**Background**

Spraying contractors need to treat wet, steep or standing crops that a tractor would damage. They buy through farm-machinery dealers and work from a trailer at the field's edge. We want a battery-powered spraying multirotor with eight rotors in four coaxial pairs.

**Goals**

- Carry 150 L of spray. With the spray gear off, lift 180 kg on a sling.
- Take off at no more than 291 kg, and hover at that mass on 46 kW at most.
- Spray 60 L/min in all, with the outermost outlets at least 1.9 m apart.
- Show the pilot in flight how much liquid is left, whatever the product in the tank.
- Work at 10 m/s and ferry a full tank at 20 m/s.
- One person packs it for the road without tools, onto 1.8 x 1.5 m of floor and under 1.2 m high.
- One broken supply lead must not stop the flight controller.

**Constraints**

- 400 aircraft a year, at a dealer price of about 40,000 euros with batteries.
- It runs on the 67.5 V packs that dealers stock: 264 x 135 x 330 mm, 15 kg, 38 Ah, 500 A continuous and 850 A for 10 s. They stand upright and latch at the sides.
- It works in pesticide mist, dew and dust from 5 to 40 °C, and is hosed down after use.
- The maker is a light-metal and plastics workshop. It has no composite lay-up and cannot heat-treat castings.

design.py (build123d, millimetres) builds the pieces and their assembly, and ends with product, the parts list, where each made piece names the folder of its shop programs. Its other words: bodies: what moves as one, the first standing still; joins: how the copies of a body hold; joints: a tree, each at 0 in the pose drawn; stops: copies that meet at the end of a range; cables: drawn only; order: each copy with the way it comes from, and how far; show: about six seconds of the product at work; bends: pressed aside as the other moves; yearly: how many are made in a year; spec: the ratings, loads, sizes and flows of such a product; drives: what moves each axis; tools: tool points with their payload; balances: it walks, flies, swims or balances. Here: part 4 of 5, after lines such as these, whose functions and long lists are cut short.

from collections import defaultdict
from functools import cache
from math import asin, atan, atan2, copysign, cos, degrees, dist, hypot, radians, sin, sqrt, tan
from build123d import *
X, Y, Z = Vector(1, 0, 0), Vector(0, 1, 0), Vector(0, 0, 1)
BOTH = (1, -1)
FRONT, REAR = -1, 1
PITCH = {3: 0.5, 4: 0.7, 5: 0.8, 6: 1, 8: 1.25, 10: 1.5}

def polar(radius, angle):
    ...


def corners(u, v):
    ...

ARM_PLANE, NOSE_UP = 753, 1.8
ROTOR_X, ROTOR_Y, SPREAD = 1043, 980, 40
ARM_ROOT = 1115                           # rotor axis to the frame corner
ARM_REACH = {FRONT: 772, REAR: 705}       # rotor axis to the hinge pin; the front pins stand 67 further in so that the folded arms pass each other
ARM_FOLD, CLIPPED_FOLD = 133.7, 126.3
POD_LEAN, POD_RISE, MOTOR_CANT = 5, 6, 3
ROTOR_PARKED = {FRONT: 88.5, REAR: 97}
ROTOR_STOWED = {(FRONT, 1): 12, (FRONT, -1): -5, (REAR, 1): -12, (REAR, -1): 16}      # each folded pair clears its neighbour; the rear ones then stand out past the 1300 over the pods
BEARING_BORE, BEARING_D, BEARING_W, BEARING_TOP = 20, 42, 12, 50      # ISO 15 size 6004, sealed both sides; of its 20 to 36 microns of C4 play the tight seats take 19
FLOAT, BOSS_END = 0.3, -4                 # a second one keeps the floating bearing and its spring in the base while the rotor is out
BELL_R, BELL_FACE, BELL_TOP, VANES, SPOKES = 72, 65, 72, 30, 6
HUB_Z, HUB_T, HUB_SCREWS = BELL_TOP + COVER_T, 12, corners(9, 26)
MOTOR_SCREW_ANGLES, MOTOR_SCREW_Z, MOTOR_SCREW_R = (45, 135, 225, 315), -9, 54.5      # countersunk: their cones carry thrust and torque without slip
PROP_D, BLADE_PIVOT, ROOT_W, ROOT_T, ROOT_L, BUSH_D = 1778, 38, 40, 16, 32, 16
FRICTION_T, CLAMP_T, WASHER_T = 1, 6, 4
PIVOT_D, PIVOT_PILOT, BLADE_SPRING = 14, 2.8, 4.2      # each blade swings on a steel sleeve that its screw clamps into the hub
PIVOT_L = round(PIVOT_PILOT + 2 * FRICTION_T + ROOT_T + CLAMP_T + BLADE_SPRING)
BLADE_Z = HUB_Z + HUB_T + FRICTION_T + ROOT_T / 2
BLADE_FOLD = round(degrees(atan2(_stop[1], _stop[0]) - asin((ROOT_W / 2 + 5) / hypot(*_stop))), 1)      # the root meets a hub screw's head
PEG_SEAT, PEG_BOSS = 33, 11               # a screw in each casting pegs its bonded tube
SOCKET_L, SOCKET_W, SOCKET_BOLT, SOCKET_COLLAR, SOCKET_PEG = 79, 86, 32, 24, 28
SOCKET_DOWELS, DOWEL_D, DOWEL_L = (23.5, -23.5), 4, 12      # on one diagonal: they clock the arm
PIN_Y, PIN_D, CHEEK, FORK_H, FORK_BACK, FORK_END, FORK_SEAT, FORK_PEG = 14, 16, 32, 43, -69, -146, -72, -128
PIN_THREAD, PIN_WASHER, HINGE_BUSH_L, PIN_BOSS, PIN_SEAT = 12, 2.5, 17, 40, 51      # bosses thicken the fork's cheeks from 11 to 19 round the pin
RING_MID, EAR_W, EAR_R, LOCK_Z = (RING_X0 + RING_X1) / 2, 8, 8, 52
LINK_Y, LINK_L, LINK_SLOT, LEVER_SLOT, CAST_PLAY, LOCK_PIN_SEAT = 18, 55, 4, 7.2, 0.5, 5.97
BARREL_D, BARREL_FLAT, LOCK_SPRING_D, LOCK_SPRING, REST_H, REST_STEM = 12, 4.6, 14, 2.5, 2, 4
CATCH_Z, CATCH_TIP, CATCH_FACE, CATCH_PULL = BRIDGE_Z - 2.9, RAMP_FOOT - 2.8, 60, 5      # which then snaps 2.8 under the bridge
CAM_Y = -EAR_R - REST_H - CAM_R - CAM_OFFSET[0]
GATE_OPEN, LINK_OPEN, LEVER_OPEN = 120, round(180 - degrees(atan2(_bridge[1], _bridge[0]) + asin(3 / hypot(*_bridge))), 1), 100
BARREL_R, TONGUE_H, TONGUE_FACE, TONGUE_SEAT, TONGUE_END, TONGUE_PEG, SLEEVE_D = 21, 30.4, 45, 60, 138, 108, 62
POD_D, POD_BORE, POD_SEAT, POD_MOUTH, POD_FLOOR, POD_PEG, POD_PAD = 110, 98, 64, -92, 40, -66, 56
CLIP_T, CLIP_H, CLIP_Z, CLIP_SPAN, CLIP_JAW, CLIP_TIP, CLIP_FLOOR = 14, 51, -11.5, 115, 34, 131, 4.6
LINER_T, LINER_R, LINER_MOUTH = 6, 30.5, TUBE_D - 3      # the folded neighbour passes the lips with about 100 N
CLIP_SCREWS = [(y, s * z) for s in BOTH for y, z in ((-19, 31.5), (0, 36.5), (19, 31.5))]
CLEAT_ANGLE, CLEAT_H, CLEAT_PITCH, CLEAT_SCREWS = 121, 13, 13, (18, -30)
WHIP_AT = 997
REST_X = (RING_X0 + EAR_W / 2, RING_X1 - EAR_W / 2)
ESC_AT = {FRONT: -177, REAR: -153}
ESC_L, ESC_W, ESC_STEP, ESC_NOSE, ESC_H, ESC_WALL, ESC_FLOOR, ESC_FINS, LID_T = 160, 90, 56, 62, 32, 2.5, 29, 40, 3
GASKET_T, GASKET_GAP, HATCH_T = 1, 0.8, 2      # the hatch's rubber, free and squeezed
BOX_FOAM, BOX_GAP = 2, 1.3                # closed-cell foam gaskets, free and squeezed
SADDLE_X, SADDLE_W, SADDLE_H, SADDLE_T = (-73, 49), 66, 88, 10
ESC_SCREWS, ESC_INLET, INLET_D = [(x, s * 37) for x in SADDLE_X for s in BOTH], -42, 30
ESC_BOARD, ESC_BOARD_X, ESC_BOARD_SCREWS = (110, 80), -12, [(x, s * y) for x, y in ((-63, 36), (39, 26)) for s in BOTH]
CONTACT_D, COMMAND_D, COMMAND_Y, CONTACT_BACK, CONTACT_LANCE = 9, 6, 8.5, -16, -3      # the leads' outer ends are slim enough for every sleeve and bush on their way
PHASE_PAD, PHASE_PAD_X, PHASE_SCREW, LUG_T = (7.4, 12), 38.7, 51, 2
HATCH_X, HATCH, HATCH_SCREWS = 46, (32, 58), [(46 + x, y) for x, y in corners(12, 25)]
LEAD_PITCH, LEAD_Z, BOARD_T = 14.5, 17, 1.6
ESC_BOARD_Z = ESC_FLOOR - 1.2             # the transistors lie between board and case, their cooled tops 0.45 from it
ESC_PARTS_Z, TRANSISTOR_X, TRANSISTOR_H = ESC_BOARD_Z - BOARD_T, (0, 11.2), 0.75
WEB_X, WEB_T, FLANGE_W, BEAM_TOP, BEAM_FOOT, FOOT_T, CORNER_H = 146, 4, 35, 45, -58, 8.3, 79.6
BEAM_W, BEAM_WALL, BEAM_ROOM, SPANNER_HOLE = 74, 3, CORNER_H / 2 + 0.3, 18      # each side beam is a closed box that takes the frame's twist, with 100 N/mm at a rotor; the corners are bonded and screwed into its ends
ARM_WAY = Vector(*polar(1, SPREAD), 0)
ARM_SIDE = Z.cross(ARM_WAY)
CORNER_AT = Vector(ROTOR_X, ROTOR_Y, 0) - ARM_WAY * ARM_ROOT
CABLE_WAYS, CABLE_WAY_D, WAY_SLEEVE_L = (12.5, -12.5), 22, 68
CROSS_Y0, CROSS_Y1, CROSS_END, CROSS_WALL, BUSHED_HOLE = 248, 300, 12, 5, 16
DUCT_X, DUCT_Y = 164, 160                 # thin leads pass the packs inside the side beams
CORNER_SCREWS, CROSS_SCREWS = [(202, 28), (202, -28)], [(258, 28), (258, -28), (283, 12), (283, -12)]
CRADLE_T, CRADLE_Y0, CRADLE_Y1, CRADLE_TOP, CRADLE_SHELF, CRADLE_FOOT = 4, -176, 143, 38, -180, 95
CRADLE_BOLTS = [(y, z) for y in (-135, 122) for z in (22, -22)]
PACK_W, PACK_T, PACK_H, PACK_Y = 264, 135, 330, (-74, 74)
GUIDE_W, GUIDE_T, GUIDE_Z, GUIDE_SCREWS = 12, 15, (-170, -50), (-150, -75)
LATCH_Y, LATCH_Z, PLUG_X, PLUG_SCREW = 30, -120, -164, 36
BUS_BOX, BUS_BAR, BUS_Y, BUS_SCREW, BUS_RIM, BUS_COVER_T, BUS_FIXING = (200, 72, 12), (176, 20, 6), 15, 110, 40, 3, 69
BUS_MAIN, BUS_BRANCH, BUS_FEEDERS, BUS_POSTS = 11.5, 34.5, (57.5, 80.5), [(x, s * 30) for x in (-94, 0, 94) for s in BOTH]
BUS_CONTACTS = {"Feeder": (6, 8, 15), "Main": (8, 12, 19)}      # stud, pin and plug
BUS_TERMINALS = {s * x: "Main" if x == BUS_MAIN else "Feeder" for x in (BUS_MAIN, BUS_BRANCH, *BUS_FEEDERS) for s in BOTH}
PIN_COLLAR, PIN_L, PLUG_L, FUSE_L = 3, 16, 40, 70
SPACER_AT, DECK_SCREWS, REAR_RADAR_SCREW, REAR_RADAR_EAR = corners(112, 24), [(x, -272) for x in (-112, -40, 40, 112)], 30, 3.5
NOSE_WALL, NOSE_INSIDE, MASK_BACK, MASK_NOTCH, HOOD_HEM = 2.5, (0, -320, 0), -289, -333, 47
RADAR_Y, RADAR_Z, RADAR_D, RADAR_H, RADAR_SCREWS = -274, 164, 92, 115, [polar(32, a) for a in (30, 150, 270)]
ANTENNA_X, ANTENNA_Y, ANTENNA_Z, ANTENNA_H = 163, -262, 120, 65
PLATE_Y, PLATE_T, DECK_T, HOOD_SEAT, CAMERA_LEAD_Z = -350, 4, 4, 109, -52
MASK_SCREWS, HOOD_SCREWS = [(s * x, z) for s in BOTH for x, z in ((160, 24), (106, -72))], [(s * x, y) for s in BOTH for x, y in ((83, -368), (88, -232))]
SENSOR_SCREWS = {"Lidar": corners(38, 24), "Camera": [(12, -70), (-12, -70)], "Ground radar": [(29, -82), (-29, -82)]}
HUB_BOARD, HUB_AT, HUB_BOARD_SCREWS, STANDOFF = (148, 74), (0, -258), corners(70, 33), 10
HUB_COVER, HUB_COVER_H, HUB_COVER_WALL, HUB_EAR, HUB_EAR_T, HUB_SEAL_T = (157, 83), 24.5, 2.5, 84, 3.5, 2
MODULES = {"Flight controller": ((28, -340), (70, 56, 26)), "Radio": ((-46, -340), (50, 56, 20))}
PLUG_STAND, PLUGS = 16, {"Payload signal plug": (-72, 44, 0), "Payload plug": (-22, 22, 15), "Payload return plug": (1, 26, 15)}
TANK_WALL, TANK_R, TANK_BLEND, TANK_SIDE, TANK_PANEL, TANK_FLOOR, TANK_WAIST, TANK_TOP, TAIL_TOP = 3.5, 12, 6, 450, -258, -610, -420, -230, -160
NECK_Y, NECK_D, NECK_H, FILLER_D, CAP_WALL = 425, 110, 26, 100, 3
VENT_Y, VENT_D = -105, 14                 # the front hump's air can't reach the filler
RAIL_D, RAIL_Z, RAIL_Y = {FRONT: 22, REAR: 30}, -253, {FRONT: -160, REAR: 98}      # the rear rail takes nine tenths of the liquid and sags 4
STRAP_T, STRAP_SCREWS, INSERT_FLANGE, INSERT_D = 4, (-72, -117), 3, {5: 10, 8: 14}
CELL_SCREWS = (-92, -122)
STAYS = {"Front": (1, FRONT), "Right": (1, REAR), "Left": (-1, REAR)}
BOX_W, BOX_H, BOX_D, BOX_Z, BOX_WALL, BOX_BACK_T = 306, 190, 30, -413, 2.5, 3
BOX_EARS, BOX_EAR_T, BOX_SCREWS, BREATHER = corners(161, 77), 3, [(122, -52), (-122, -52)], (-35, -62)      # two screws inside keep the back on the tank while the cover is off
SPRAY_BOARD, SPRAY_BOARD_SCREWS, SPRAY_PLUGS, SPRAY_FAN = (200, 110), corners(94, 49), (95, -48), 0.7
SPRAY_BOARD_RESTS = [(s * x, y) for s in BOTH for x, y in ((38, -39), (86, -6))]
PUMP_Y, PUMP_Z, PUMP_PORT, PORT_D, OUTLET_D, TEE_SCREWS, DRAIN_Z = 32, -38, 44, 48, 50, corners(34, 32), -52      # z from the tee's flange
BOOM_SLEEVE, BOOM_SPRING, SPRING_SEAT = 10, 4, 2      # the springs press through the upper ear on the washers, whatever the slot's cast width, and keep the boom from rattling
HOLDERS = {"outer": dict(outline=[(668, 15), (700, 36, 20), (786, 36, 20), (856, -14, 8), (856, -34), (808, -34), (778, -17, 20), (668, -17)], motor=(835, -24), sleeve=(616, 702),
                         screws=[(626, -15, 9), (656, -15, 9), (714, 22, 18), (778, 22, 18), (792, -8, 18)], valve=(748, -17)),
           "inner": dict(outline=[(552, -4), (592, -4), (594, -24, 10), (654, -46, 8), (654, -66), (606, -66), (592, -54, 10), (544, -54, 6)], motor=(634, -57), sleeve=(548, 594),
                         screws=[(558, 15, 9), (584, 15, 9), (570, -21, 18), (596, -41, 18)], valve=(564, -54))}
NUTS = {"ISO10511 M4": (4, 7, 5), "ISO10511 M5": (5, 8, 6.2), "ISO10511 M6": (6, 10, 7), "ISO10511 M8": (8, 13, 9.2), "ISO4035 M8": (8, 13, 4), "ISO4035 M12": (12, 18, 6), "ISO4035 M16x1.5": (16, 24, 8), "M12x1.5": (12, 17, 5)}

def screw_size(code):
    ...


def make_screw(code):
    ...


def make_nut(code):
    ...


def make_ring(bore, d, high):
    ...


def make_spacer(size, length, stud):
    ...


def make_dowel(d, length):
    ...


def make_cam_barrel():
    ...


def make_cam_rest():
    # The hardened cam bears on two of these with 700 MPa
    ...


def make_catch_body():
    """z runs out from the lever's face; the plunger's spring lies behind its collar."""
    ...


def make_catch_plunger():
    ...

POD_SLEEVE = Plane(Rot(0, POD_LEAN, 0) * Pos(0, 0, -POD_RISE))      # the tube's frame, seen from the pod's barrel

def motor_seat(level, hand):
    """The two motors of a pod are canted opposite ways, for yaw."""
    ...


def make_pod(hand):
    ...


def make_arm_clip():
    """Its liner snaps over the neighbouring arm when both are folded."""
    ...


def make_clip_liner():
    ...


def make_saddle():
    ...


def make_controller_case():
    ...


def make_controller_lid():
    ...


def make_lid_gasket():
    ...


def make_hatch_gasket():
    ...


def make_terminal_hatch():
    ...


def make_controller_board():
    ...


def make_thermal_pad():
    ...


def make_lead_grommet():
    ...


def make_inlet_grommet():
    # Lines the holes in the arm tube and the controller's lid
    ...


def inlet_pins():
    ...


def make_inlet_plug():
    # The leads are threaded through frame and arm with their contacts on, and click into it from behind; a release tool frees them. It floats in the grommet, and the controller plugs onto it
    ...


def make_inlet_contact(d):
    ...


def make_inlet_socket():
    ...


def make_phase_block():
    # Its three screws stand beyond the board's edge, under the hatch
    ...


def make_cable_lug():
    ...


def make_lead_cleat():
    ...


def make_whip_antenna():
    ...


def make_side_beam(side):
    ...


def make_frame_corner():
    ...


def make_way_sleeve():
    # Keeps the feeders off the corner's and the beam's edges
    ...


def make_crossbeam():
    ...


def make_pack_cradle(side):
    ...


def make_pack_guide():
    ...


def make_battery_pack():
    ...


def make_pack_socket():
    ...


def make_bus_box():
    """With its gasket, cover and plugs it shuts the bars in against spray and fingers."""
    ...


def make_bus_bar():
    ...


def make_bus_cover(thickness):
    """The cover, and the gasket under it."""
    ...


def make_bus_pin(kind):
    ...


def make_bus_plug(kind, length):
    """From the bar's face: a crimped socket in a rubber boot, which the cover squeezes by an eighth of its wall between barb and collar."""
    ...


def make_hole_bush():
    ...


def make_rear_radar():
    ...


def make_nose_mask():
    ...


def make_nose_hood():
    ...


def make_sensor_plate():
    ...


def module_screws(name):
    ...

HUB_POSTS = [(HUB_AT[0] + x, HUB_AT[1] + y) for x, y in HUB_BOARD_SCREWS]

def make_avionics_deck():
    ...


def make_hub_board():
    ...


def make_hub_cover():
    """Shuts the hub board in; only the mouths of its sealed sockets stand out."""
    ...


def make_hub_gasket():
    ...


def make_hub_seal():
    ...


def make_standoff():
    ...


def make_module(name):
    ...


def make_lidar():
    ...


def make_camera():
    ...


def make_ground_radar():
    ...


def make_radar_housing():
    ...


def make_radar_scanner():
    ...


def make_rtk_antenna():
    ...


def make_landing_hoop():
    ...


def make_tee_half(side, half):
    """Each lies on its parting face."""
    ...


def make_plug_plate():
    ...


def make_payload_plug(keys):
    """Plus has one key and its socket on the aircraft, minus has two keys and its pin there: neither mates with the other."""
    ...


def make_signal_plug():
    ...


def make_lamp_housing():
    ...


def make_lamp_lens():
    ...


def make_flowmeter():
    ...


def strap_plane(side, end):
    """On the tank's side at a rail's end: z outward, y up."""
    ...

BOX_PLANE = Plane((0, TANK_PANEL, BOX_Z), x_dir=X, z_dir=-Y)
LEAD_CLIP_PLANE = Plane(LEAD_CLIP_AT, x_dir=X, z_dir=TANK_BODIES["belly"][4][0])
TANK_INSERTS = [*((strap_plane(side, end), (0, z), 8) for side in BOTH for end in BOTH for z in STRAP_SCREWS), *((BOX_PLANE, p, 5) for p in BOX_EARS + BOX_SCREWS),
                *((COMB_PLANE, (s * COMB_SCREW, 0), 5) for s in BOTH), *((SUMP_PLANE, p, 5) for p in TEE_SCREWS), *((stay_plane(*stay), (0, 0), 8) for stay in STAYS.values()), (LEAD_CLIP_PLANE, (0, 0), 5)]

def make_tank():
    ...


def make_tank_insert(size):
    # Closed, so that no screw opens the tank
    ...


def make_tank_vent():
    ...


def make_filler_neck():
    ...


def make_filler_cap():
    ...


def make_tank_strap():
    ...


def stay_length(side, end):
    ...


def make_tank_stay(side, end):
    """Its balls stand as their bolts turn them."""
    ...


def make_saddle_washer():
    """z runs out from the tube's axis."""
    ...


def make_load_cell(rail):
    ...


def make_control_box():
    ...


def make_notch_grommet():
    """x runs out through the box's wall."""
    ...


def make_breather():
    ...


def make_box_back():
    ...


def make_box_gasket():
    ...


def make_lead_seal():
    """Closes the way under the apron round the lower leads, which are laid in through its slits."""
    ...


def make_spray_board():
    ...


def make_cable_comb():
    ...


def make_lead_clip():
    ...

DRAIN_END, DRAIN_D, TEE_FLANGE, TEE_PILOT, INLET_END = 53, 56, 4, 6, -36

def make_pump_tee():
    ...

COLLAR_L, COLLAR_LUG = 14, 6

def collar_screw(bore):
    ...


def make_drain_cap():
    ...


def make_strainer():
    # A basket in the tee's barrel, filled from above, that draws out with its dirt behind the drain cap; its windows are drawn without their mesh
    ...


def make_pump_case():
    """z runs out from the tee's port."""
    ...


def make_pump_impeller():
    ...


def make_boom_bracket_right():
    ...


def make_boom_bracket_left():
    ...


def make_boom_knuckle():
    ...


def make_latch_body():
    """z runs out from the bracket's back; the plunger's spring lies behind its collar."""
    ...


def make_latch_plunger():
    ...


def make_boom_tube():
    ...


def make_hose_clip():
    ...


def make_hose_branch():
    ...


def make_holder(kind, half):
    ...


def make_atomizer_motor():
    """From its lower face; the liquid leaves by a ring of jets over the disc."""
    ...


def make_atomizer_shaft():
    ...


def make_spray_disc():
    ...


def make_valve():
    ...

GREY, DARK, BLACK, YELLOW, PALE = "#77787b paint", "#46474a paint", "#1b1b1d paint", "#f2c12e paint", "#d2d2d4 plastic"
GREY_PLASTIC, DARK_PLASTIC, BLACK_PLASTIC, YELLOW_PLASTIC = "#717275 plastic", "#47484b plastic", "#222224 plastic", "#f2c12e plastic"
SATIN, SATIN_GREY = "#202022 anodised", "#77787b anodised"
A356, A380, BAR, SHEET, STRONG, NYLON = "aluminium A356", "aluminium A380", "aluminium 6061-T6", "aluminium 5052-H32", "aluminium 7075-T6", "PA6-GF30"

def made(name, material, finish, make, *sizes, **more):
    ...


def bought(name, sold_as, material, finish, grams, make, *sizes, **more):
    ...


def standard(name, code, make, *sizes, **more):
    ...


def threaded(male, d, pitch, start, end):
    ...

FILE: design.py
bought("Cam barrel", "cam lever barrel 12 x 29 for M6, plain hole, hardened stainless", "stainless steel 420", "stainless steel", 22, make_cam_barrel)
bought("Lock spring", "three nested disc springs DIN 2093 A 14, stainless", "stainless spring steel 301", "stainless steel", 2, make_ring, 7.2, LOCK_SPRING_D, LOCK_SPRING)      # 2.7 free, so 2 kN; drawn flat
bought("Cam rest", "rest button 8 x 2 with 4 mm stem, hardened stainless", "stainless steel 420", "stainless steel", 1, make_cam_rest)
CATCH = "index plunger M10 with 5 mm pin, sprung out with 8 N, stainless"
bought("Catch body", CATCH, "stainless steel 303", "stainless steel", 12, make_catch_body, threads=threaded(True, 10, 1.5, (0, 0, 0), (0, 0, -22)))
bought("Catch plunger", CATCH, "stainless steel 420", "stainless steel", 9, make_catch_plunger)
standard("Lock pin", "ISO2338 6x28", make_dowel, 6, 28)
standard("Socket dowel", f"ISO2338 {DOWEL_D}x{DOWEL_L}", make_dowel, DOWEL_D, DOWEL_L)
made("Pod A", A356, GREY, make_pod, 1)
made("Pod B", A356, GREY, make_pod, -1)
made("Arm clip", NYLON, GREY_PLASTIC, make_arm_clip)
made("Clip liner", "rubber EPDM", "#8a8b8e rubber", make_clip_liner)
made("Saddle", BAR, SATIN_GREY, make_saddle)
made("Controller case", A380, GREY, make_controller_case)
made("Controller lid", SHEET, GREY, make_controller_lid)
made("Terminal hatch", SHEET, GREY, make_terminal_hatch)
made("Lid gasket", "foam", "black rubber", make_lid_gasket)
made("Hatch gasket", "rubber EPDM", "black rubber", make_hatch_gasket)
made("Controller board", "FR4", "green", make_controller_board)
bought("Thermal pad", "self-adhesive thermal putty pad 45 x 60 x 1.4, 8 W/mK, insulating", "rubber", "grey rubber", 10, make_thermal_pad)
bought("Lead grommet", "three-way cable grommet for 8 mm leads, EPDM", "rubber EPDM", "#5a5b5e rubber", 9, make_lead_grommet)
bought("Inlet grommet", "sleeve grommet 26 x 30 x 18, EPDM", "rubber EPDM", "black rubber", 4, make_inlet_grommet)
bought("Inlet plug", "plug housing IP67 for two snap-in 7 mm contacts and a four-pole insert", "TPU", "black rubber", 14, make_inlet_plug)
bought("Inlet contact", "snap-in crimp socket 7 mm for 25 mm2 with wire seal, 100 V 250 A peak, silvered", "copper", "tin", 8, make_inlet_contact, CONTACT_D)
bought("Command insert", "snap-in four-pole signal insert with wire seal, keyed", "PA6", BLACK_PLASTIC, 1, make_inlet_contact, COMMAND_D)
bought("Inlet socket", "board socket, two 7 mm pins 100 V 250 A peak and four signal pins", "PA6-GF30", BLACK_PLASTIC, 18, make_inlet_socket)
bought("Phase block", "board terminal block, three M5 poles, 250 A peak", "copper", "tin", 40, make_phase_block)
bought("Cable lug", "narrow-palm cable lug M5 for 25 mm2, tinned", "copper", "tin", 7, make_cable_lug)
bought("Lead cleat", "cable cleat for three 8 mm leads", "PA6", GREY_PLASTIC, 4, make_lead_cleat)
bought("Whip antenna", "whip antenna 2.4 GHz 3 dBi with tube clamp", "ABS", BLACK_PLASTIC, 45, make_whip_antenna)

for side, word in ((1, "Right"), (-1, "Left")):
    made(f"{word} side beam", BAR, SATIN, make_side_beam, side)
    made(f"{word} pack cradle", SHEET, DARK, make_pack_cradle, side)
made("Frame corner", BAR, SATIN, make_frame_corner)
made("Crossbeam", A356, BLACK, make_crossbeam)
made("Pack guide", BAR, SATIN, make_pack_guide)
made("Bus box", NYLON + " V0", BLACK_PLASTIC, make_bus_box)
made("Bus bar", "copper", "tin", make_bus_bar)
made("Bus cover", "PC V0", BLACK_PLASTIC, make_bus_cover, BUS_COVER_T)
made("Bus gasket", "foam", "black rubber", make_bus_cover, BOX_FOAM)
for kind, (stud, pin, _) in BUS_CONTACTS.items():
    rating = {"Feeder": "120 A, 250 A for 10 s", "Main": "450 A, 850 A for 10 s"}[kind]
    bought(f"{kind} pin", f"contact pin {pin} mm with M{stud} stud, {rating}, silvered", "copper", "tin", {"Feeder": 11, "Main": 23}[kind], make_bus_pin, kind, threads=threaded(True, stud, PITCH[stud], (0, 0, 0), (0, 0, -BUS_BAR[2])))
    bought(f"{kind} plug", f"crimp socket {pin} mm in a sealing boot, IP67, {rating}", "rubber EPDM", "black rubber", 3 * pin, make_bus_plug, kind, PLUG_L)
for name, amps in (("Branch fuse", 50), ("Avionics fuse", 5)):
    bought(name, f"crimp socket 8 mm in a sealing boot, IP67, with a {amps} A 100 V DC fuse", "rubber EPDM", "#b8281c rubber", 35, make_bus_plug, "Feeder", FUSE_L)
bought("Battery pack", "lithium pack 18S 67.5 V 38 Ah, 500 A, 850 A for 10 s, with protection, thermistors, fuse, switch and latches released from its handle", "PC", DARK_PLASTIC, 15000, make_battery_pack)
bought("Pack socket", "blind-mate battery socket 100 V 500 A, 850 A for 10 s, floating contacts, finger-proof", "PA6-GF30", BLACK_PLASTIC, 260, make_pack_socket)
bought("Hole bush", "push-in cable bush for a 16 mm hole, EPDM", "rubber EPDM", "black rubber", 1, make_hole_bush)
bought("Way sleeve", "push-in cable sleeve 22 x 68, EPDM", "rubber EPDM", "black rubber", 6, make_way_sleeve)
bought("Rear radar", "rear radar 77 GHz, 12 V 3 W, CAN", "PC", DARK_PLASTIC, 80, make_rear_radar)

made("Nose mask", "PC-ABS", YELLOW_PLASTIC, make_nose_mask)
made("Nose hood", "PC-ABS", YELLOW_PLASTIC, make_nose_hood)
made("Sensor plate", SHEET, SATIN, make_sensor_plate)
made("Avionics deck", SHEET, SATIN, make_avionics_deck)
made("Hub board", "FR4", "green", make_hub_board)
made("Hub cover", "PA12", BLACK_PLASTIC, make_hub_cover)
made("Hub gasket", "foam", "black rubber", make_hub_gasket)
made("Hub seal", "foam", "black rubber", make_hub_seal)
standard("Standoff", f"STANDOFF M3x{STANDOFF}", make_standoff)
for name, length, stud in (("Plate spacer", -PLATE_Y - CROSS_Y1, 6), ("Hood spacer", HOOD_SEAT - BEAM_TOP - DECK_T, 6)):
    bought(name, f"hexagon spacer M4 x {length}, male and female, A2", "stainless steel 304", "stainless steel", length // 3, make_spacer, 4, length, stud,
           threads=threaded(True, 4, 0.7, (0, 0, 0), (0, 0, -stud)) + threaded(False, 4, 0.7, (0, 0, length), (0, 0, length - 8)))
bought("Flight controller", "flight controller with two IMUs, barometer and RTK receiver, IP67, 12 V 6 W", "aluminium", SATIN, 180, make_module, "Flight controller")
bought("Radio", "control and video radio 2.4 GHz, IP67, 12 V 8 W", "aluminium", SATIN, 100, make_module, "Radio")
bought("Lidar", "solid-state lidar 120 x 25 degrees, 12 V 10 W", "aluminium", "#2a2a2c plastic", 650, make_lidar)

bought("Camera", "pilot camera 1080p, 12 V 2 W", "aluminium", "#2a2a2c plastic", 70, make_camera)
bought("Ground radar", "terrain radar 77 GHz, 12 V 3 W, CAN", "PC", DARK_PLASTIC, 110, make_ground_radar)
bought("Radar housing", "rotating radar 24 GHz with scan motor, 12 V 12 W", "PC", DARK_PLASTIC, 330, make_radar_housing)
bought("Radar scanner", "rotating radar 24 GHz with scan motor, 12 V 12 W", "FR4", "green", 170, make_radar_scanner)
bought("RTK antenna", "helical GNSS antenna with M8 stud", "ABS", DARK_PLASTIC, 35, make_rtk_antenna, threads=threaded(True, 8, 1.25, (0, 0, 0), (0, 0, -10)))

made("Landing hoop", BAR, "#151516 paint", make_landing_hoop)
for side, word in ((1, "Right"), (-1, "Left")):
    for half in ("front", "back"):
        made(f"{word} tee {half}", NYLON, BLACK_PLASTIC, make_tee_half, side, half)
made("Plug plate", SHEET, SATIN, make_plug_plate)
bought("Plug spacer", "spacer 3.7 x 6.5 x 16, aluminium", "aluminium", SATIN, 1, make_ring, 3.7, 6.5, PLUG_STAND)
bought("Payload plug", "single-pole circular plug and socket IP67, 100 V 60 A, key A", "PA6", BLACK_PLASTIC, 45, make_payload_plug, (0,))
bought("Payload return plug", "single-pole circular socket and plug IP67, 100 V 60 A, key B", "PA6", BLACK_PLASTIC, 45, make_payload_plug, (60, -60))
bought("Payload signal plug", "flat latching four-pole plug and socket IP67, 2 A", "PA6", BLACK_PLASTIC, 18, make_signal_plug)
bought("Lamp housing", "LED work lamp 24 to 80 V, 40 W, with tube clamp", "aluminium", BLACK, 170, make_lamp_housing)
bought("Lamp lens", "LED work lamp 24 to 80 V, 40 W, with tube clamp", "PC", "#f4f4f4 plastic", 15, make_lamp_lens)
bought("Flowmeter", "electromagnetic flowmeter 40 L/min, 12 V 1 W, with tube clamp", "PP", BLACK_PLASTIC, 140, make_flowmeter)

made("Tank", "HDPE", PALE, make_tank)
bought("Filler neck", "spin-weld filler neck M110 x 3, HDPE", "HDPE", PALE, 90, make_filler_neck, threads=threaded(True, NECK_D, 3, (0, 0, NECK_H), (0, 0, 5)))
for size in INSERT_D:
    bought(f"Tank insert M{size}", f"spin-weld insert M{size}, closed end, brass in HDPE", "HDPE", PALE, 2 * size, make_tank_insert, size,
           threads=threaded(False, size, PITCH[size], (0, 0, INSERT_FLANGE), (0, 0, -11)))
bought("Filler cap", "vented tank cap M110 x 3 with seal", "PP", BLACK_PLASTIC, 70, make_filler_cap, threads=threaded(False, NECK_D, 3, (0, 0, 0), (0, 0, -20)))
bought("Tank vent", "push-in tank vent with float valve, barbed EPDM body", "rubber EPDM", "black rubber", 10, make_tank_vent)
made("Tank strap", SHEET, SATIN, make_tank_strap)
CELL_NAMES = {FRONT: "Load cell", REAR: "Rear load cell"}
for end, name in CELL_NAMES.items():
    bought(name, f"load cell 200 kg with jointed hanger and {RAIL_D[end]} mm tube clamp", "aluminium", BLACK, 190, make_load_cell, RAIL_D[end])
for word, stay in STAYS.items():
    bought(f"{word} tank stay", f"adjustable tie rod with two M8 rod ends, set to {stay_length(*stay):.0f}", "aluminium", SATIN, 85, make_tank_stay, *stay)
bought("Saddle washer", "saddle washer M8 for 30 mm tube, aluminium", "aluminium", SATIN, 2, make_saddle_washer)
bought("Lead clip", "P-clip 4.5 mm for M5, nylon", "PA6", BLACK_PLASTIC, 1, make_lead_clip)
made("Control box", "ASA", PALE, make_control_box)
made("Box back", SHEET, "#d2d2d4 paint", make_box_back)
made("Box gasket", "foam", "black rubber", make_box_gasket)
made("Lead seal", "foam", "black rubber", make_lead_seal)
made("Spray board", "FR4", "green", make_spray_board)
bought("Board rest", "self-adhesive board support 8 x 7, nylon", "PA6", PALE, 1, make_ring, 3, 8, STANDOFF - BOX_BACK_T)
bought("Breather", "membrane vent M12 x 1.5", "PA6", BLACK_PLASTIC, 3, make_breather, threads=threaded(True, 12, 1.5, (0, 0, 0), (0, 0, -9)))
bought("Breather nut", "lock nut M12 x 1.5, nylon", "PA6", BLACK_PLASTIC, 1, make_nut, "M12x1.5", threads=threaded(False, 12, 1.5, (0, 0, 0), (0, 0, 5)))
bought("Notch grommet", "slide-in cable grommet and grip, 4 to 6 mm, EPDM", "rubber EPDM", "black rubber", 1, make_notch_grommet)
made("Cable comb", "PA12", BLACK_PLASTIC, make_cable_comb)
made("Pump tee", "PP-GF30", BLACK_PLASTIC, make_pump_tee)
bought("Sump gasket", "flat gasket 50 x 66 x 4, EPDM", "rubber EPDM", "black rubber", 8, make_ring, OUTLET_D, 66, INSERT_FLANGE + 1)
bought("Strainer", "strainer basket 48 x 82, 50 mesh, on a push-in EPDM frame", "rubber EPDM", "black rubber", 45, make_strainer)
bought("Drain cap", "pipe cap with seal and 56 mm clamping collar", "PP", BLACK_PLASTIC, 35, make_drain_cap)
PUMP, ATOMIZER = "flexible-impeller pump 35 L/min at 3 bar with 48 mm clamping collar, brushless motor 72 V 300 W and driver", "sealed brushless atomizer motor 20000 rpm, 72 V 400 W, with driver"
bought("Pump case", PUMP, "PP", "#29292b plastic", 380, make_pump_case)
bought("Pump impeller", PUMP, "PPS-GF40", BLACK_PLASTIC, 90, make_pump_impeller)

made("Right boom bracket", A356, BLACK, make_boom_bracket_right)
made("Left boom bracket", A356, BLACK, make_boom_bracket_left)
made("Boom knuckle", A356, BLACK, make_boom_knuckle)
made("Boom tube", STRONG, SATIN, make_boom_tube)
bought("Boom washer", "friction lining washer 8 x 28 x 1, friction 0.35", "phenolic laminate", BLACK_PLASTIC, 1, make_ring, 8.3, 28, FRICTION_T)
bought("Boom sleeve", f"spacer 8.4 x 14 x {BOOM_SLEEVE}, A2", "stainless steel 304", "stainless steel", 8, make_ring, 8.4, 14, BOOM_SLEEVE)
bought("Boom spring", "four disc springs DIN 2093 A 16 in series, stainless", "stainless spring steel 301", "stainless steel", 4, make_ring, 8.2, 16, BOOM_SPRING)      # 5 free, so 1 kN and 5 N m; drawn flat
bought("Spring seat", "washer 8.4 x 20 x 2, hardened stainless", "stainless steel 420", "stainless steel", 4, make_ring, 8.4, 20, SPRING_SEAT)
LATCH = "mini index plunger M10 with 6 mm pin, sprung out with 12 N, stainless"
bought("Latch body", LATCH, "stainless steel 303", "stainless steel", 12, make_latch_body, threads=threaded(True, 10, 1.5, (0, 0, 0), (0, 0, -10)))
bought("Latch plunger", LATCH, "stainless steel 420", BLACK_PLASTIC, 14, make_latch_plunger)
bought("Hose branch", "push-in Y connector 14 to 2 x 10, with clip for a 20 mm tube", "acetal (POM)", BLACK_PLASTIC, 8, make_hose_branch)
bought("Hose clip", "twin clip for 20 mm tube and 14 mm hose", "PA6", BLACK_PLASTIC, 6, make_hose_clip)
for kind in HOLDERS:
    for half in "AB":
        made(f"{kind.title()} holder {half}", NYLON, "#303032 plastic", make_holder, kind, half)
bought("Atomizer motor", ATOMIZER, "aluminium", "#303032 paint", 240, make_atomizer_motor)
bought("Atomizer shaft", ATOMIZER, "stainless steel 316", "stainless steel", 20, make_atomizer_shaft)
made("Spray disc", "acetal (POM)", "#303032 plastic", make_spray_disc)
bought("Valve", "solenoid valve 12 V 5 W, normally closed, pilot-operated, Kv 1.1", "PP", "#303032 plastic", 55, make_valve)

# Screws are A4-70, and those in tapped holes have a nylon locking patch; drawn plain
FASTENERS = {"ISO4762": "Cap screw", "ISO7380": "Button screw", "ISO10642": "Countersunk screw", "TAPPING": "Tapping screw", "ISO10511": "Lock nut", "ISO4035": "Thin nut"}


# ================================================================ places, joints and order of assembly

AIR = Pos(0, 0, ARM_PLANE) * Rot(-NOSE_UP, 0, 0)
HERE, OVER = Pos(), Rot(180, 0, 0)
PLACES, BODIES = defaultdict(list), defaultdict(list, airframe=[])
JOINS, JOINTS, STOPS, DRIVES, CABLES = [], [], [], [], []


def point(frame, p=(0, 0, 0)):
    return [round(v, 4) for v in (AIR * frame * Pos(Vector(p))).position]


def heading(frame, way):
    return [round(v, 6) for v in ((AIR * frame * Pos(Vector(way).normalized())).position - (AIR * frame).position)]


def facing(at, way, across=None):
    return Location(Plane(Vector(at), x_dir=across, z_dir=way))


def place(name, frame, body="airframe"):
    PLACES[name].append(frame)
    BODIES[body].append(f"{name}-{len(PLACES[name])}")
    return BODIES[body][-1]


def join(how, first, *others):
    JOINS.extend([first, other, how] for other in others)


def hinge(name, on, frame, at, axis, span=None, stops=(), **more):
    """The body that it moves has the hinge's name."""
    JOINTS.append({"name": name, "type": "hinge", "on": on, "moves": name, "at": point(frame, at), "axis": heading(frame, axis), **({"range": span} if span else {}), **more})
    STOPS.extend({"joint": name, "at": angle, "between": pair} for angle, pair in stops)


def slide(name, on, frame, travel, between, **more):
    hinge(name, on, frame, (0, 0, 0), Z, [0, travel], [(at, between) for at in (0, travel)], type="slide", **more)


def drive(joint, fixed, moving, rated, peak, rpm):
    DRIVES.append({"joint": joint, "by": [fixed, moving], "rated": rated, "peak": peak, "speed": 6 * rpm, "brake": False})


class Bench:
    """The steps that build one group. Ways are given in the frame of what is fitted."""

    def __init__(self, name, body="airframe", steps=None):
        self.name, self.body, self.steps = name, body, steps or []

    def step(self, copies, frame, way, travel, then=()):
        """then: further straight moves on the way out, in airframe coordinates."""
        moves = [[travel * v for v in heading(frame, way)], *([Vector(move).length * v for v in heading(HERE, move)] for move in then)]
        self.steps.append({"put": copies, **({"path": moves} if then else {"from": heading(frame, way), "travel": travel} if self.steps else {})})
        return copies

    def put(self, name, frame=HERE, way=Z, travel=60, body=None, then=()):
        return self.step([place(name, frame, body or self.body)], frame, way, travel, then)[0]

    def several(self, name, frames, way=Z, travel=40, body=None, then=()):
        return self.step([place(name, frame, body or self.body) for frame in frames], frames[0], way, travel, then)

    def fasten(self, code, frame, points, way=Z, body=None, then=()):
        """Screws or nuts that bear at the points and come from way."""
        kind, size = code.split()
        nut = code in NUTS
        name = standard(f"{FASTENERS[kind]} {size}", code, make_nut if nut else make_screw, code, finish="stainless steel")
        return self.several(name, [frame * facing(p, way) for p in points], Z, 14 if nut else screw_size(code)[1] + 1, body, then)

    def take(self, group, frame=HERE, way=Z, travel=60, then=()):
        self.steps.append({"group": group.name, "steps": group.steps})
        self.step(["@" + group.name], frame, way, travel, then)


def at_height(points, z):
    return [(p[0], p[1], z) for p in points]


LINE = Bench("aircraft")
ARMS = {f"{lengthwise} {crosswise}": (side, end) for end, lengthwise in ((FRONT, "front"), (REAR, "rear")) for side, crosswise in ((1, "right"), (-1, "left"))}
LEVELS, SIDES, ENDS = {1: "upper", -1: "lower"}, {1: "right", -1: "left"}, {FRONT: "Front", REAR: "Rear"}
STOWED, CATCHES, BUS_PLUGS = defaultdict(dict), {}, []


def arm_frame(side, end):
    """At the rotor axis, x outward."""
    return Pos(side * ROTOR_X, end * ROTOR_Y) * Rot(0, 0, degrees(atan2(end * ARM_WAY.Y, side * ARM_WAY.X)))


def fold_frame(side, end):
    """The same, with y the way that the arm folds."""
    return arm_frame(side, end) * (OVER if side * end > 0 else HERE)


def pod_frame(side, end):
    return arm_frame(side, end) * Pos(0, 0, POD_RISE) * Rot(0, -POD_LEAN, 0)


def cleat_frame(side, end, level):
    return pod_frame(side, end) * facing((*polar(POD_D / 2, -level * CLEAT_ANGLE), 0), (*polar(1, -level * CLEAT_ANGLE), 0), Z)


def motor_frame(side, end, level):
    return pod_frame(side, end) * motor_seat(level, -side * end)


def controller_frame(side, end, level):
    return arm_frame(side, end) * Pos(ESC_AT[end], -level * (SADDLE_W / 2 + LID_T + BOX_GAP)) * Rot(level * 90, 0, 0)


def fit_motor(bench, arm, level):
    side, end = ARMS[arm]
    name, seat, parked = f"{arm} {LEVELS[level]} rotor", motor_frame(side, end, level), level * side * ROTOR_PARKED[end]
    spun = seat * Rot(0, 0, parked)
    rotor = Bench(name + " bell", name)
    bell, shaft = rotor.put("Bell", spun), rotor.put("Motor shaft", spun, Z, 90)
    can, magnets = rotor.put("Rotor can", spun, -Z, 20), rotor.put("Magnet ring", spun, -Z, 45)
    motor = Bench(name + " motor", bench.body)
    base, stator = motor.put("Motor base", seat), motor.put("Stator", seat, Z, 45)
    bearing = lambda z, way: motor.step([place("Bearing outer ring", seat * Pos(0, 0, z), bench.body), place("Bearing inner ring", spun * Pos(0, 0, z), name)], seat, way, 30)
    motor.put("Bearing spring", seat * Pos(0, 0, BEARING_W), -Z, 35)
    _, lower = bearing(0, -Z)
    motor.put("Bearing spacer", spun * Pos(0, 0, BEARING_W), Z, 45, name)
    located, upper = bearing(BEARING_TOP - BEARING_W, Z)
    join("press", base, located)
    join("press", shaft, lower, upper)
    for mouth in (Pos(0, 0, BEARING_TOP + 0.05), Pos(0, 0, -FLOAT - 0.05) * OVER):
        join("snap", motor.put("Bearing circlip", seat * mouth, Z, 10), base)
    motor.take(rotor, seat, Z, 75)
    join("glue", shaft, *motor.fasten("ISO4035 M16x1.5", spun, [(0, 0, 0)], -Z, name))      # thread locker, which a spanner undoes
    motor.put("Cooling cover", spun * Pos(0, 0, BELL_TOP), Z, 20, name)
    hub = motor.put("Propeller hub", spun * Pos(0, 0, HUB_Z), Z, 20, name)
    hub_screws = motor.fasten("ISO4762 M6x25", spun, at_height(HUB_SCREWS, HUB_Z + HUB_T), Z, name)
    join("glue", bell, *hub_screws)      # thread locker, which a spanner undoes
    join("press", bell, shaft)
    join("glue", can, bell, magnets)
    join("glue", base, stator)
    bench.take(motor, seat, Z, 30)
    for angle in MOTOR_SCREW_ANGLES:
        bench.fasten("ISO10642 M6x12", seat, [(*polar(MOTOR_SCREW_R, angle), MOTOR_SCREW_Z)], (*polar(1, angle), 0))
    hinge(name, bench.body, seat, (0, 0, BEARING_TOP / 2), side * end * Z)
    drive(name, stator, magnets, 40, 62, 2100)      # a pair lifts 715 N at 1580 rpm and 29 N m, 1223 N at 2040 rpm and 50 N m
    return name, spun, parked, hub, hub_screws


def fit_propeller(arm, level, rotor, spun, parked, hub, hub_screws):
    side, end = ARMS[arm]
    pivots, top = [spun * Rot(0, 0, 180 * k) * Pos(BLADE_PIVOT, 0) for k in (0, 1)], BLADE_Z + ROOT_T / 2
    stack = lambda name, z, travel=30: LINE.several(name, [p * Pos(0, 0, z) for p in pivots], Z, travel, rotor)
    stack("Blade sleeve", HUB_Z + HUB_T - PIVOT_PILOT)
    washers = stack("Blade washer", HUB_Z + HUB_T)
    for k, pivot in enumerate(pivots):
        name = rotor.replace("rotor", f"blade {k + 1}")
        group = Bench(name + " with bush", name)
        turning, root = "CW" if level * side * end < 0 else "CCW", pivot * Pos(0, 0, BLADE_Z) * (OVER if level < 0 else HERE)
        spar, blade = (group.put(f"{part} {turning}", root, X, 600) for part in ("Spar", "Blade"))
        join("overmould", blade, spar)
        join("glue", spar, group.put("Blade bush", pivot * Pos(0, 0, top - ROOT_T), Z, 20))
        LINE.take(group, pivot, Z, 30)
        ahead, behind = ((hub_screws[0], hub_screws[1]), (hub_screws[3], hub_screws[2]))[k]
        hinge(name, rotor, pivot, (0, 0, BLADE_Z), Z, [-BLADE_FOLD, BLADE_FOLD], [(BLADE_FOLD, [blade, ahead]), (-BLADE_FOLD, [blade, behind])], holds_by=[washers[k], blade])
        STOWED[arm][name] = (-parked - 180 * k) % 360 - 180
    STOWED[arm][rotor] = ROTOR_STOWED[end, level]
    stack("Blade washer", top, 15)
    LINE.put("Clamp plate", spun * Pos(0, 0, top + FRICTION_T), Z, 15, rotor)
    stack("Blade spring", top + FRICTION_T + CLAMP_T, 10)
    seat = HUB_Z + HUB_T - PIVOT_PILOT + PIVOT_L
    stack("Washer M10", seat, 10)
    join("glue", hub, *LINE.fasten("ISO7380 M10x45", spun, [(s * BLADE_PIVOT, 0, seat + WASHER_T) for s in BOTH], Z, rotor))      # thread locker, which a spanner undoes


def fit_controller(bench, arm, level):
    frame, sunk = controller_frame(*ARMS[arm], level), (GASKET_GAP - GASKET_T) / 2
    inlet, lugs = frame * Pos(ESC_INLET, 0), [(PHASE_SCREW, k * LEAD_PITCH, LEAD_Z) for k in (-1, 0, 1)]
    board, unit, leads = (Bench(f"{arm} {LEVELS[level]} {part}", bench.body) for part in ("board", "controller", "leads"))
    join("solder", board.put("Controller board", frame * Pos(0, 0, ESC_BOARD_Z) * OVER), board.put("Inlet socket", inlet, -Z, 10), board.put("Phase block", frame, -Z, 10))
    case = unit.put("Controller case", frame)
    join("glue", case, unit.put("Thermal pad", frame, -Z, 35))
    unit.take(board, frame, -Z, 35)
    unit.fasten("ISO4762 M3x6", frame, at_height(ESC_BOARD_SCREWS, ESC_PARTS_Z), -Z)
    grommet = bench.put("Inlet grommet", inlet * Pos(0, 0, -BOX_GAP), Z, 20)
    bench.put("Controller lid", frame * Pos(0, 0, -BOX_GAP - LID_T), Z, 20)
    housing = leads.put("Inlet plug", inlet)
    for contact in (*leads.several("Inlet contact", [inlet * Pos(at) for at in inlet_pins()], -Z, 35), leads.put("Command insert", inlet * Pos(0, COMMAND_Y), -Z, 35)):
        join("snap", contact, housing)
    bench.take(leads, inlet, Z, 25)
    join("press", grommet, housing)      # rubber barbs hold it, as they do the grommets, bushes, plugs, vent and strainer
    bench.put("Lid gasket", frame * Pos(0, 0, -(BOX_GAP + BOX_FOAM) / 2), Z, 20)
    bench.take(unit, frame, Z, 40)
    bench.fasten("ISO4762 M4x45", frame, at_height(ESC_SCREWS, ESC_H))
    bench.several("Cable lug", [frame * Pos(p) for p in lugs], X, 35)
    join("press", case, bench.put("Lead grommet", frame, X, 10))
    bench.fasten("ISO4762 M5x8", frame, lugs)
    bench.put("Hatch gasket", frame * Pos(HATCH_X, 0, ESC_FINS + sunk), Z, 10)
    bench.put("Terminal hatch", frame * Pos(HATCH_X, 0, ESC_FINS + GASKET_GAP), Z, 10)
    bench.fasten("ISO7380 M3x8", frame, at_height(HATCH_SCREWS, ESC_FINS + GASKET_GAP + HATCH_T))


def fit_lock(arm, knuckle, fork, tongue):
    side, end = ARMS[arm]
    hand = -side * end
    ring = arm_frame(side, end) * Pos(RING_MID - ARM_REACH[end], 0) * Rot(0, 0, 90 - 90 * hand)
    names = [f"{arm} {part}" for part in ("gate", "link", "lever", "catch")]
    rests = LINE.several("Cam rest", [ring * facing((x - RING_MID, -EAR_R, LOCK_Z), -Y) for x in REST_X], Z, 8)
    join("press", fork, *rests)
    gate = LINE.put("Lock gate", ring, Y, 50, names[0])
    join("press", fork, LINE.put("Lock pin", knuckle * facing((RING_MID - 14, 0, -hand * LOCK_Z), X), Z, 32))
    cam, seat = Bench(f"{arm} cam", names[2]), ring * facing((0, CAM_Y - BARREL_FLAT, LOCK_Z), -Y, X)
    lever = cam.put("Lock lever", ring)
    cam.put("Cam barrel", ring * Pos(0, CAM_Y, LOCK_Z), X, 35, names[1])
    link = cam.put("Lock link", ring * Pos(0, LINK_Y, LOCK_Z), Y, 20.7, names[1], then=[-40 * Z])
    spring = cam.put("Lock spring", seat, Z, 14, names[1])
    cam.fasten("ISO10511 M6", seat, [(0, 0, LOCK_SPRING)], Z, names[1])
    LINE.take(cam, ring, Z - Y, 6.5, then=[60 * Z])
    join("press", gate, LINE.put("Lock pin", ring * facing((-14 * hand, LINK_Y, LOCK_Z), hand * X), Z, 32, names[0]))      # from the outer side, clear of the fork's boss
    knob = ring * facing((0, CATCH_FACE, CATCH_Z), Y, X)
    catch = LINE.step([place("Catch body", knob, names[2]), place("Catch plunger", knob, names[3])], knob, Z, 35)
    opened = dict(zip(names[::-1], (CATCH_PULL, LEVER_OPEN, LINK_OPEN, GATE_OPEN)))
    first = lambda count: dict(list(opened.items())[:count])
    # Shut, the cam holds gate and link with the springs' 2 kN, and takes 60 N at the lever's tip; only when open do they swing by hand
    hinge(names[0], "airframe", ring, (0, 0, -LOCK_Z), -X, [0, GATE_OPEN], [(0, [gate, tongue]), (GATE_OPEN, [gate, fork])], after=first(3), holds_by="hand")
    hinge(names[1], names[0], ring, (0, LINK_Y, LOCK_Z), -X, [0, LINK_OPEN], [(0, [link, gate]), (LINK_OPEN, [link, gate])], after=first(2), holds_by="hand")
    hinge(names[2], names[1], ring, (0, CAM_Y, LOCK_Z), X, [0, LEVER_OPEN], [(0, [lever, gate]), (LEVER_OPEN, [lever, spring])], after=first(1), holds_by=[lever, rests[0]])
    slide(names[3], names[2], knob, CATCH_PULL, catch[::-1], holds_by="hand")
    STOWED[arm][names[0]] = GATE_OPEN
    return gate


def fit_arm(arm):
    side, end = ARMS[arm]
    level_frame, frame, hand, body = arm_frame(side, end), fold_frame(side, end), -side * end, f"{arm} arm"
    root, knuckle, pod = frame * Pos(-ARM_ROOT, 0) * Rot(0, 90, 0), frame * Pos(-ARM_REACH[end], 0), pod_frame(side, end)

    socket = LINE.put("Arm socket", root, Z, 20)
    LINE.fasten("ISO4762 M8x90", root, at_height(corners(SOCKET_BOLT, SOCKET_BOLT), SOCKET_L - 8))
    stub = Bench(f"{arm} stub")
    short = stub.put(f"{ENDS[end]} stub tube", frame * Pos(2 - ARM_ROOT, 0))
    if end == FRONT:
        join("clamp", stub.put("Whip antenna", level_frame * Pos(-WHIP_AT, 0), X, 175), short)
    fork = stub.put("Hinge fork", knuckle, X, 80)
    stub.fasten("ISO7380 M5x8", knuckle, [(FORK_PEG, PEG_SEAT, 0)], Y)
    join("glue", short, socket, fork)
    LINE.take(stub, frame, X, 85)
    LINE.fasten("ISO7380 M5x8", root, [(0, PEG_SEAT, SOCKET_PEG)], Y)

    outer = Bench(f"{arm} outer arm", body)
    long = outer.put(f"{ENDS[end]} arm tube", knuckle * Pos(TONGUE_SEAT, 0))
    saddles = outer.several("Saddle", [level_frame * facing((ESC_AT[end] + x - SADDLE_T / 2, 0, 0), X, Y) for x in SADDLE_X], Z, 320)
    tongue, barrel = outer.put("Hinge tongue", knuckle, -X, 80), outer.put("Pod A" if hand > 0 else "Pod B", pod, POD_SLEEVE.x_dir, 140)
    outer.fasten("ISO7380 M5x8", frame, [(x, PEG_SEAT, 0) for x in (TONGUE_PEG - ARM_REACH[end], POD_PEG)], Y)
    join("glue", long, tongue, barrel, *saddles)
    for flip in (HERE, OVER):
        join("press", tongue, outer.put("Hinge bush", knuckle * Pos(0, PIN_Y) * flip * Pos(0, 0, TONGUE_H), Z, 15))
    rotors = {level: fit_motor(outer, arm, level) for level in BOTH}
    clip = pod * facing((POD_PAD, 0, CLIP_Z), X, -side * Y)
    jaw, liner = outer.put("Arm clip", clip, Z, 20), outer.put("Clip liner", clip * Pos(CLIP_SPAN, 0, (CLIP_T - LINER_T) / 2), Z, 15)
    join("glue", jaw, liner)
    CATCHES[side, end] = liner, long
    outer.fasten("ISO7380 M5x10", pod, [(POD_PAD + CLIP_FLOOR, y, CLIP_Z + z) for y, z in CLIP_SCREWS], X)
    LINE.take(outer, frame, Y, 90)

    upright = level_frame * Pos(-ARM_REACH[end], hand * PIN_Y)
    pin = LINE.put("Hinge pin", upright, Z, 100)
    LINE.put("Washer M12", upright * Pos(0, 0, -PIN_SEAT - PIN_WASHER), -Z, 14)
    join("glue", pin, *LINE.fasten("ISO4035 M12", upright, [(0, 0, -PIN_SEAT - PIN_WASHER)], -Z))      # thread locker, which a spanner undoes
    gate = fit_lock(arm, knuckle, fork, tongue)

    wired = Bench(arm, body, LINE.steps)      # the finished leads are drawn from the frame out through the pinned arm
    for level in BOTH:
        fit_controller(wired, arm, level)
        wired.put("Lead cleat", cleat_frame(side, end, level), Z, 15)
        wired.fasten("ISO7380 M3x12", cleat_frame(side, end, level), [(x, 0, 8) for x in CLEAT_SCREWS])
    return lambda: finish_arm(arm, rotors, knuckle, fork, tongue, gate)


def finish_arm(arm, rotors, knuckle, fork, tongue, gate):
    for level, rotor in rotors.items():
        fit_propeller(arm, level, *rotor)
    hinge(f"{arm} arm", "airframe", knuckle, (0, PIN_Y, 0), Z, [0, ARM_FOLD], [(angle, [tongue, fork]) for angle in (0, ARM_FOLD)], after=STOWED[arm], holds_by=[gate, tongue])


def bus_frame(end):
    return Rot(0, 0, 90 - 90 * end) * facing((0, CROSS_Y1 - CROSS_WALL, 0), -Y, X)


BUS_FUSES = {(FRONT, -BUS_BRANCH): "Avionics fuse", (REAR, BUS_BRANCH): "Avionics fuse", (FRONT, BUS_BRANCH): "Branch fuse"}      # on the plus bar; the fourth branch is spare, and is shut by its plugs


def fit_bus(end):
    box, group, face = bus_frame(end), Bench(f"{ENDS[end].lower()} bus box"), BUS_BOX[2] + BUS_BAR[2]
    group.put("Bus box", box)
    group.several("Bus bar", [box * Pos(0, s * BUS_Y, BUS_BOX[2]) for s in BOTH])
    group.fasten("TAPPING 3.5x13", box, at_height(corners(BUS_FIXING, BUS_Y), face))
    pins, plugs = defaultdict(list), defaultdict(list)
    for (x, kind), pole in ((terminal, pole) for terminal in BUS_TERMINALS.items() for pole in BOTH):
        seat = box * Pos(end * x, pole * BUS_Y, face)
        pins[f"{kind} pin"].append(seat)
        plugs[BUS_FUSES[end, x] if pole > 0 and (end, x) in BUS_FUSES else f"{kind} plug"].append(seat)
    for name, seats in pins.items():
        group.several(name, seats, Z, 30)
    group.put("Bus gasket", box * Pos(0, 0, BUS_RIM + (BOX_GAP - BOX_FOAM) / 2), Z, 10)
    cover = group.put("Bus cover", box * Pos(0, 0, BUS_RIM + BOX_GAP), Z, 10)
    group.fasten("TAPPING 3.5x13", box, at_height(BUS_POSTS, BUS_RIM + BOX_GAP + BUS_COVER_T))
    LINE.take(group, box, Z, 55)
    LINE.fasten("ISO4762 M4x8", box, [(s * BUS_SCREW, 0, 2.5) for s in BOTH], then=[-end * 70 * Y, 120 * Z])
    BUS_PLUGS.extend((cover, name, seats) for name, seats in plugs.items())


def plug_buses():
    """Once all leads are laid."""
    for cover, name, seats in BUS_PLUGS:
        join("press", cover, *LINE.several(name, seats, Z, 30))

def fit_frame():
    LINE.put("Crossbeam")
    beams = {side: LINE.put(f"{SIDES[side].title()} side beam", HERE, side * X, 30) for side in BOTH}
    LINE.put("Crossbeam", Rot(0, 0, 180), Y, 90)
    for side, end in corners(1, 1):
        corner = Rot(0, 0, 90 - 90 * side) * (OVER if side * end < 0 else HERE)
        wedge = LINE.put("Frame corner", corner, Y, 150)
        join("glue", wedge, beams[side])
        LINE.fasten("ISO4762 M8x16", corner, [(WEB_X, y, z) for y, z in CORNER_SCREWS], -X)
        LINE.fasten("ISO4762 M8x25", corner, [(WEB_X - CROSS_END, y, z) for y, z in CROSS_SCREWS], -X, then=[-end * 70 * Y, 120 * Z])
        join("press", wedge, *LINE.several("Socket dowel", [corner * facing(CORNER_AT + (ARM_SIDE + Z) * u - ARM_WAY * DOWEL_L / 2, ARM_WAY) for u in SOCKET_DOWELS], Z, 10))
        join("press", wedge, *LINE.several("Way sleeve", [corner * facing(CORNER_AT + Z * z, ARM_WAY) for z in CABLE_WAYS], Z, WAY_SLEEVE_L + 5))
    for end in BOTH:
        fit_bus(end)
    back = facing((0, CROSS_Y1, 0), Y, X)
    LINE.put("Rear radar", back, Z, 20)
    LINE.fasten("ISO4762 M4x8", back, [(s * REAR_RADAR_SCREW, 0, REAR_RADAR_EAR) for s in BOTH])
    for y in PACK_Y:
        LINE.put("Pack socket", Pos(PLUG_X, y), Z, 20)
        LINE.fasten("ISO4762 M5x10", Pos(PLUG_X, y), [(0, s * PLUG_SCREW, BEAM_TOP + 5) for s in BOTH])
    return beams


def fit_cradles(beams):
    cradles, cells, inner = [], {}, WEB_X - CRADLE_T
    for side in BOTH:
        group, turned = Bench(f"{SIDES[side]} cradle"), Rot(0, 0, 90 - 90 * side)
        cradles.append(group.put(f"{SIDES[side].title()} pack cradle"))
        group.several("Pack guide", [Pos(side * inner, y) * turned for y in PACK_Y], -X, 20)
        group.fasten("ISO4762 M5x10", HERE, [(side * WEB_X, y, z) for y in PACK_Y for z in GUIDE_SCREWS], side * X)
        cells[side] = {end: group.put(CELL_NAMES[end], Pos(side * WEB_X, y) * turned, X, 20) for end, y in RAIL_Y.items()}
        group.fasten("ISO4762 M6x16", HERE, [(side * inner, y, z) for y in RAIL_Y.values() for z in CELL_SCREWS], -side * X)
        LINE.take(group, HERE, -Z, 110)
        LINE.fasten("ISO4762 M5x16", HERE, [(side * inner, y, z) for y, z in CRADLE_BOLTS], -side * X)
        LINE.fasten("ISO10511 M5", HERE, [(side * (WEB_X + WEB_T), y, z) for y, z in CRADLE_BOLTS], side * X, then=[side * BEAM_W * X])
        join("press", beams[side], *LINE.several("Hole bush", [facing((side * WEB_X, end * DUCT_Y, 0), -side * X, Y) for end in BOTH], Z, 15))
    return cradles, cells


def fit_nose():
    LINE.several("Plate spacer", [facing((x, -CROSS_Y1, z), -Y) for x, z in SPACER_AT], Z, 10)
    face, sensors = facing((0, PLATE_Y, 0), -Y, X), Bench("sensors")
    join("press", sensors.put("Sensor plate", face), sensors.put("Hole bush", face * Pos(0, CAMERA_LEAD_Z, PLATE_T), Z, 10))
    for name, way, z in (("Ground radar", 1, PLATE_T), ("Lidar", -1, 0), ("Camera", -1, 0)):
        sensors.put(name, HERE, way * Y, 20)
        sensors.fasten("ISO4762 M4x10", face, at_height(SENSOR_SCREWS[name], z), way * Z)
    LINE.take(sensors, face, Z, 70)
    LINE.fasten("ISO4762 M4x10", face, at_height(SPACER_AT, PLATE_T))
    LINE.put("Nose mask", HERE, -Y, 190)
    LINE.fasten("ISO4762 M4x8", face, at_height(MASK_SCREWS, PLATE_T + NOSE_WALL))

    floor, deck = Pos(0, 0, BEAM_TOP), Bench("deck")
    sheet = deck.put("Avionics deck", floor)
    posts = deck.several("Standoff", [floor * Pos(p) for p in HUB_POSTS], -Z, 14)
    join("press", sheet, *posts)      # clinched
    LINE.take(deck, HERE, Z, 40)
    LINE.fasten("ISO4762 M4x10", floor, at_height(DECK_SCREWS, DECK_T))
    board = floor * Pos(*HUB_AT, STANDOFF)
    LINE.put("Hub board", board, Z, 20)
    LINE.fasten("ISO4762 M3x6", board, at_height(HUB_BOARD_SCREWS, BOARD_T))
    rim, lid = floor * Pos(*HUB_AT, DECK_T + BOX_GAP), Bench("hub cover")
    LINE.put("Hub gasket", rim * Pos(0, 0, -(BOX_GAP + BOX_FOAM) / 2), Z, 30)
    join("glue", lid.put("Hub cover", rim), lid.put("Hub seal", rim * Pos(0, 0, HUB_COVER_H - HUB_COVER_WALL - HUB_SEAL_T), -Z, 25))
    LINE.take(lid, rim, Z, 30)
    LINE.fasten("ISO4762 M3x8", rim, [(s * HUB_EAR, 0, HUB_EAR_T) for s in BOTH])
    for name, (at, _) in MODULES.items():
        LINE.put(name, floor * Pos(*at, DECK_T), Z, 30)
        LINE.fasten("ISO4762 M3x8", floor, at_height(module_screws(name), DECK_T + 3))
    LINE.several("Hood spacer", [floor * Pos(x, y, DECK_T) for x, y in HOOD_SCREWS], Z, 10)

    hood, mast = Bench("hood"), Pos(0, RADAR_Y, RADAR_Z)
    hood.put("Nose hood")
    housing, scanner = hood.step([place("Radar housing", mast), place("Radar scanner", mast, "radar")], mast, Z, 20)
    hood.fasten("ISO4762 M4x10", mast, at_height(RADAR_SCREWS, -NOSE_WALL), -Z)
    hood.several("RTK antenna", [Pos(s * ANTENNA_X, ANTENNA_Y, ANTENNA_Z) for s in BOTH], Z, 15)
    hood.fasten("ISO4035 M8", HERE, [(s * ANTENNA_X, ANTENNA_Y, ANTENNA_Z - NOSE_WALL) for s in BOTH], -Z)
    LINE.take(hood, HERE, Z, 90)
    LINE.fasten("ISO4762 M4x8", HERE, at_height(HOOD_SCREWS, HOOD_SEAT + NOSE_WALL))
    hinge("radar", "airframe", mast, (0, 0, 17), Z)
    drive("radar", housing, scanner, 0.03, 0.08, 900)


BOX_BACK = Location(BOX_PLANE.offset(INSERT_FLANGE))
BOX_FRONT = BOX_BACK * Pos(0, 0, BOX_BACK_T + BOX_GAP)
PUMP_TEE = Pos(0, PUMP_Y, TANK_FLOOR - INSERT_FLANGE)


def pump_frame(side):
    return PUMP_TEE * Pos(side * PUMP_PORT, 0, PUMP_Z) * Rot(0, side * 90, 0)


LEAD_CLIP = Location(LEAD_CLIP_PLANE.offset(INSERT_FLANGE))


def fit_tank(cells):
    for end, y in RAIL_Y.items():
        rail = LINE.put(f"{ENDS[end]} tank rail", Pos(0, y, RAIL_Z), X, 640)
        for side in BOTH:
            join("clamp", cells[side][end], rail)
    group = Bench("tank")
    tank = group.put("Tank")
    for plane, at, size in TANK_INSERTS:
        join("weld", group.put(f"Tank insert M{size}", Location(plane) * Pos(at), Z, 18), tank)
    join("weld", tank, group.put("Filler neck", Pos(0, NECK_Y, TAIL_TOP), Z, 15))
    join("press", group.put("Tank vent", Pos(0, VENT_Y, TANK_TOP), Z, 15), tank)
    group.put("Filler cap", Pos(0, NECK_Y, TAIL_TOP + NECK_H), Z, 25)
    group.put("Lead clip", LEAD_CLIP, Z, 10)
    group.fasten("ISO7380 M5x10", LEAD_CLIP, [(0, 0, 2)])

    box, front = Bench("control box"), BOX_BACK * Pos(0, 0, BOX_BACK_T)
    back, board = box.put("Box back", BOX_BACK), BOX_BACK * Pos(0, 0, STANDOFF)
    join("press", back, *box.several("Standoff", [BOX_BACK * Pos(p) for p in SPRAY_BOARD_SCREWS], -Z, 14))
    join("glue", back, *box.several("Board rest", [front * Pos(p) for p in SPRAY_BOARD_RESTS], Z, 10))
    box.put("Spray board", board, Z, 20)
    box.fasten("ISO4762 M3x6", board, at_height(SPRAY_BOARD_SCREWS, BOARD_T))
    group.take(box, BOX_BACK, Z, 20)
    group.fasten("ISO7380 M5x10", front, at_height(BOX_SCREWS, 0))

    sump = Bench("pump tee")
    tee = sump.put("Pump tee", PUMP_TEE)
    sump.put("Sump gasket", PUMP_TEE * Pos(0, 0, -0.5), Z, 10)
    group.take(sump, PUMP_TEE, -Z, 60)
    group.fasten("ISO4762 M5x12", PUMP_TEE, at_height(TEE_SCREWS, -TEE_FLANGE), -Z)

    def tighten(collar, frame, bore, way):
        join("clamp", collar, tee)
        group.fasten("ISO4762 M4x20", frame, [collar_screw(bore) + way * COLLAR_LUG], way)
        group.fasten("ISO10511 M4", frame, [collar_screw(bore) - way * COLLAR_LUG], -way)

    join("press", group.put("Strainer", PUMP_TEE, Y, 90), tee)
    cap = PUMP_TEE * facing((0, DRAIN_END, DRAIN_Z), Y, -X)
    tighten(group.put("Drain cap", cap, Z, 30), cap, DRAIN_D, X)
    for side in BOTH:
        name, frame = f"{SIDES[side]} pump", pump_frame(side)
        case, impeller = group.step([place("Pump case", frame), place("Pump impeller", frame, name)], frame, Z, 20)
        tighten(case, frame, PORT_D, side * X)
        hinge(name, "airframe", frame, (0, 0, 60), Z)
        drive(name, case, impeller, 0.5, 1, 6000)
    LINE.take(group, HERE, -Z, 150)
    for side, end in corners(1, 1):
        strap = Location(strap_plane(side, end).offset(INSERT_FLANGE))
        LINE.put("Tank strap", strap, Z, 15)
        LINE.fasten("ISO7380 M8x16", strap, [(0, z, STRAP_T) for z in (0, *STRAP_SCREWS)])
    return tank, back
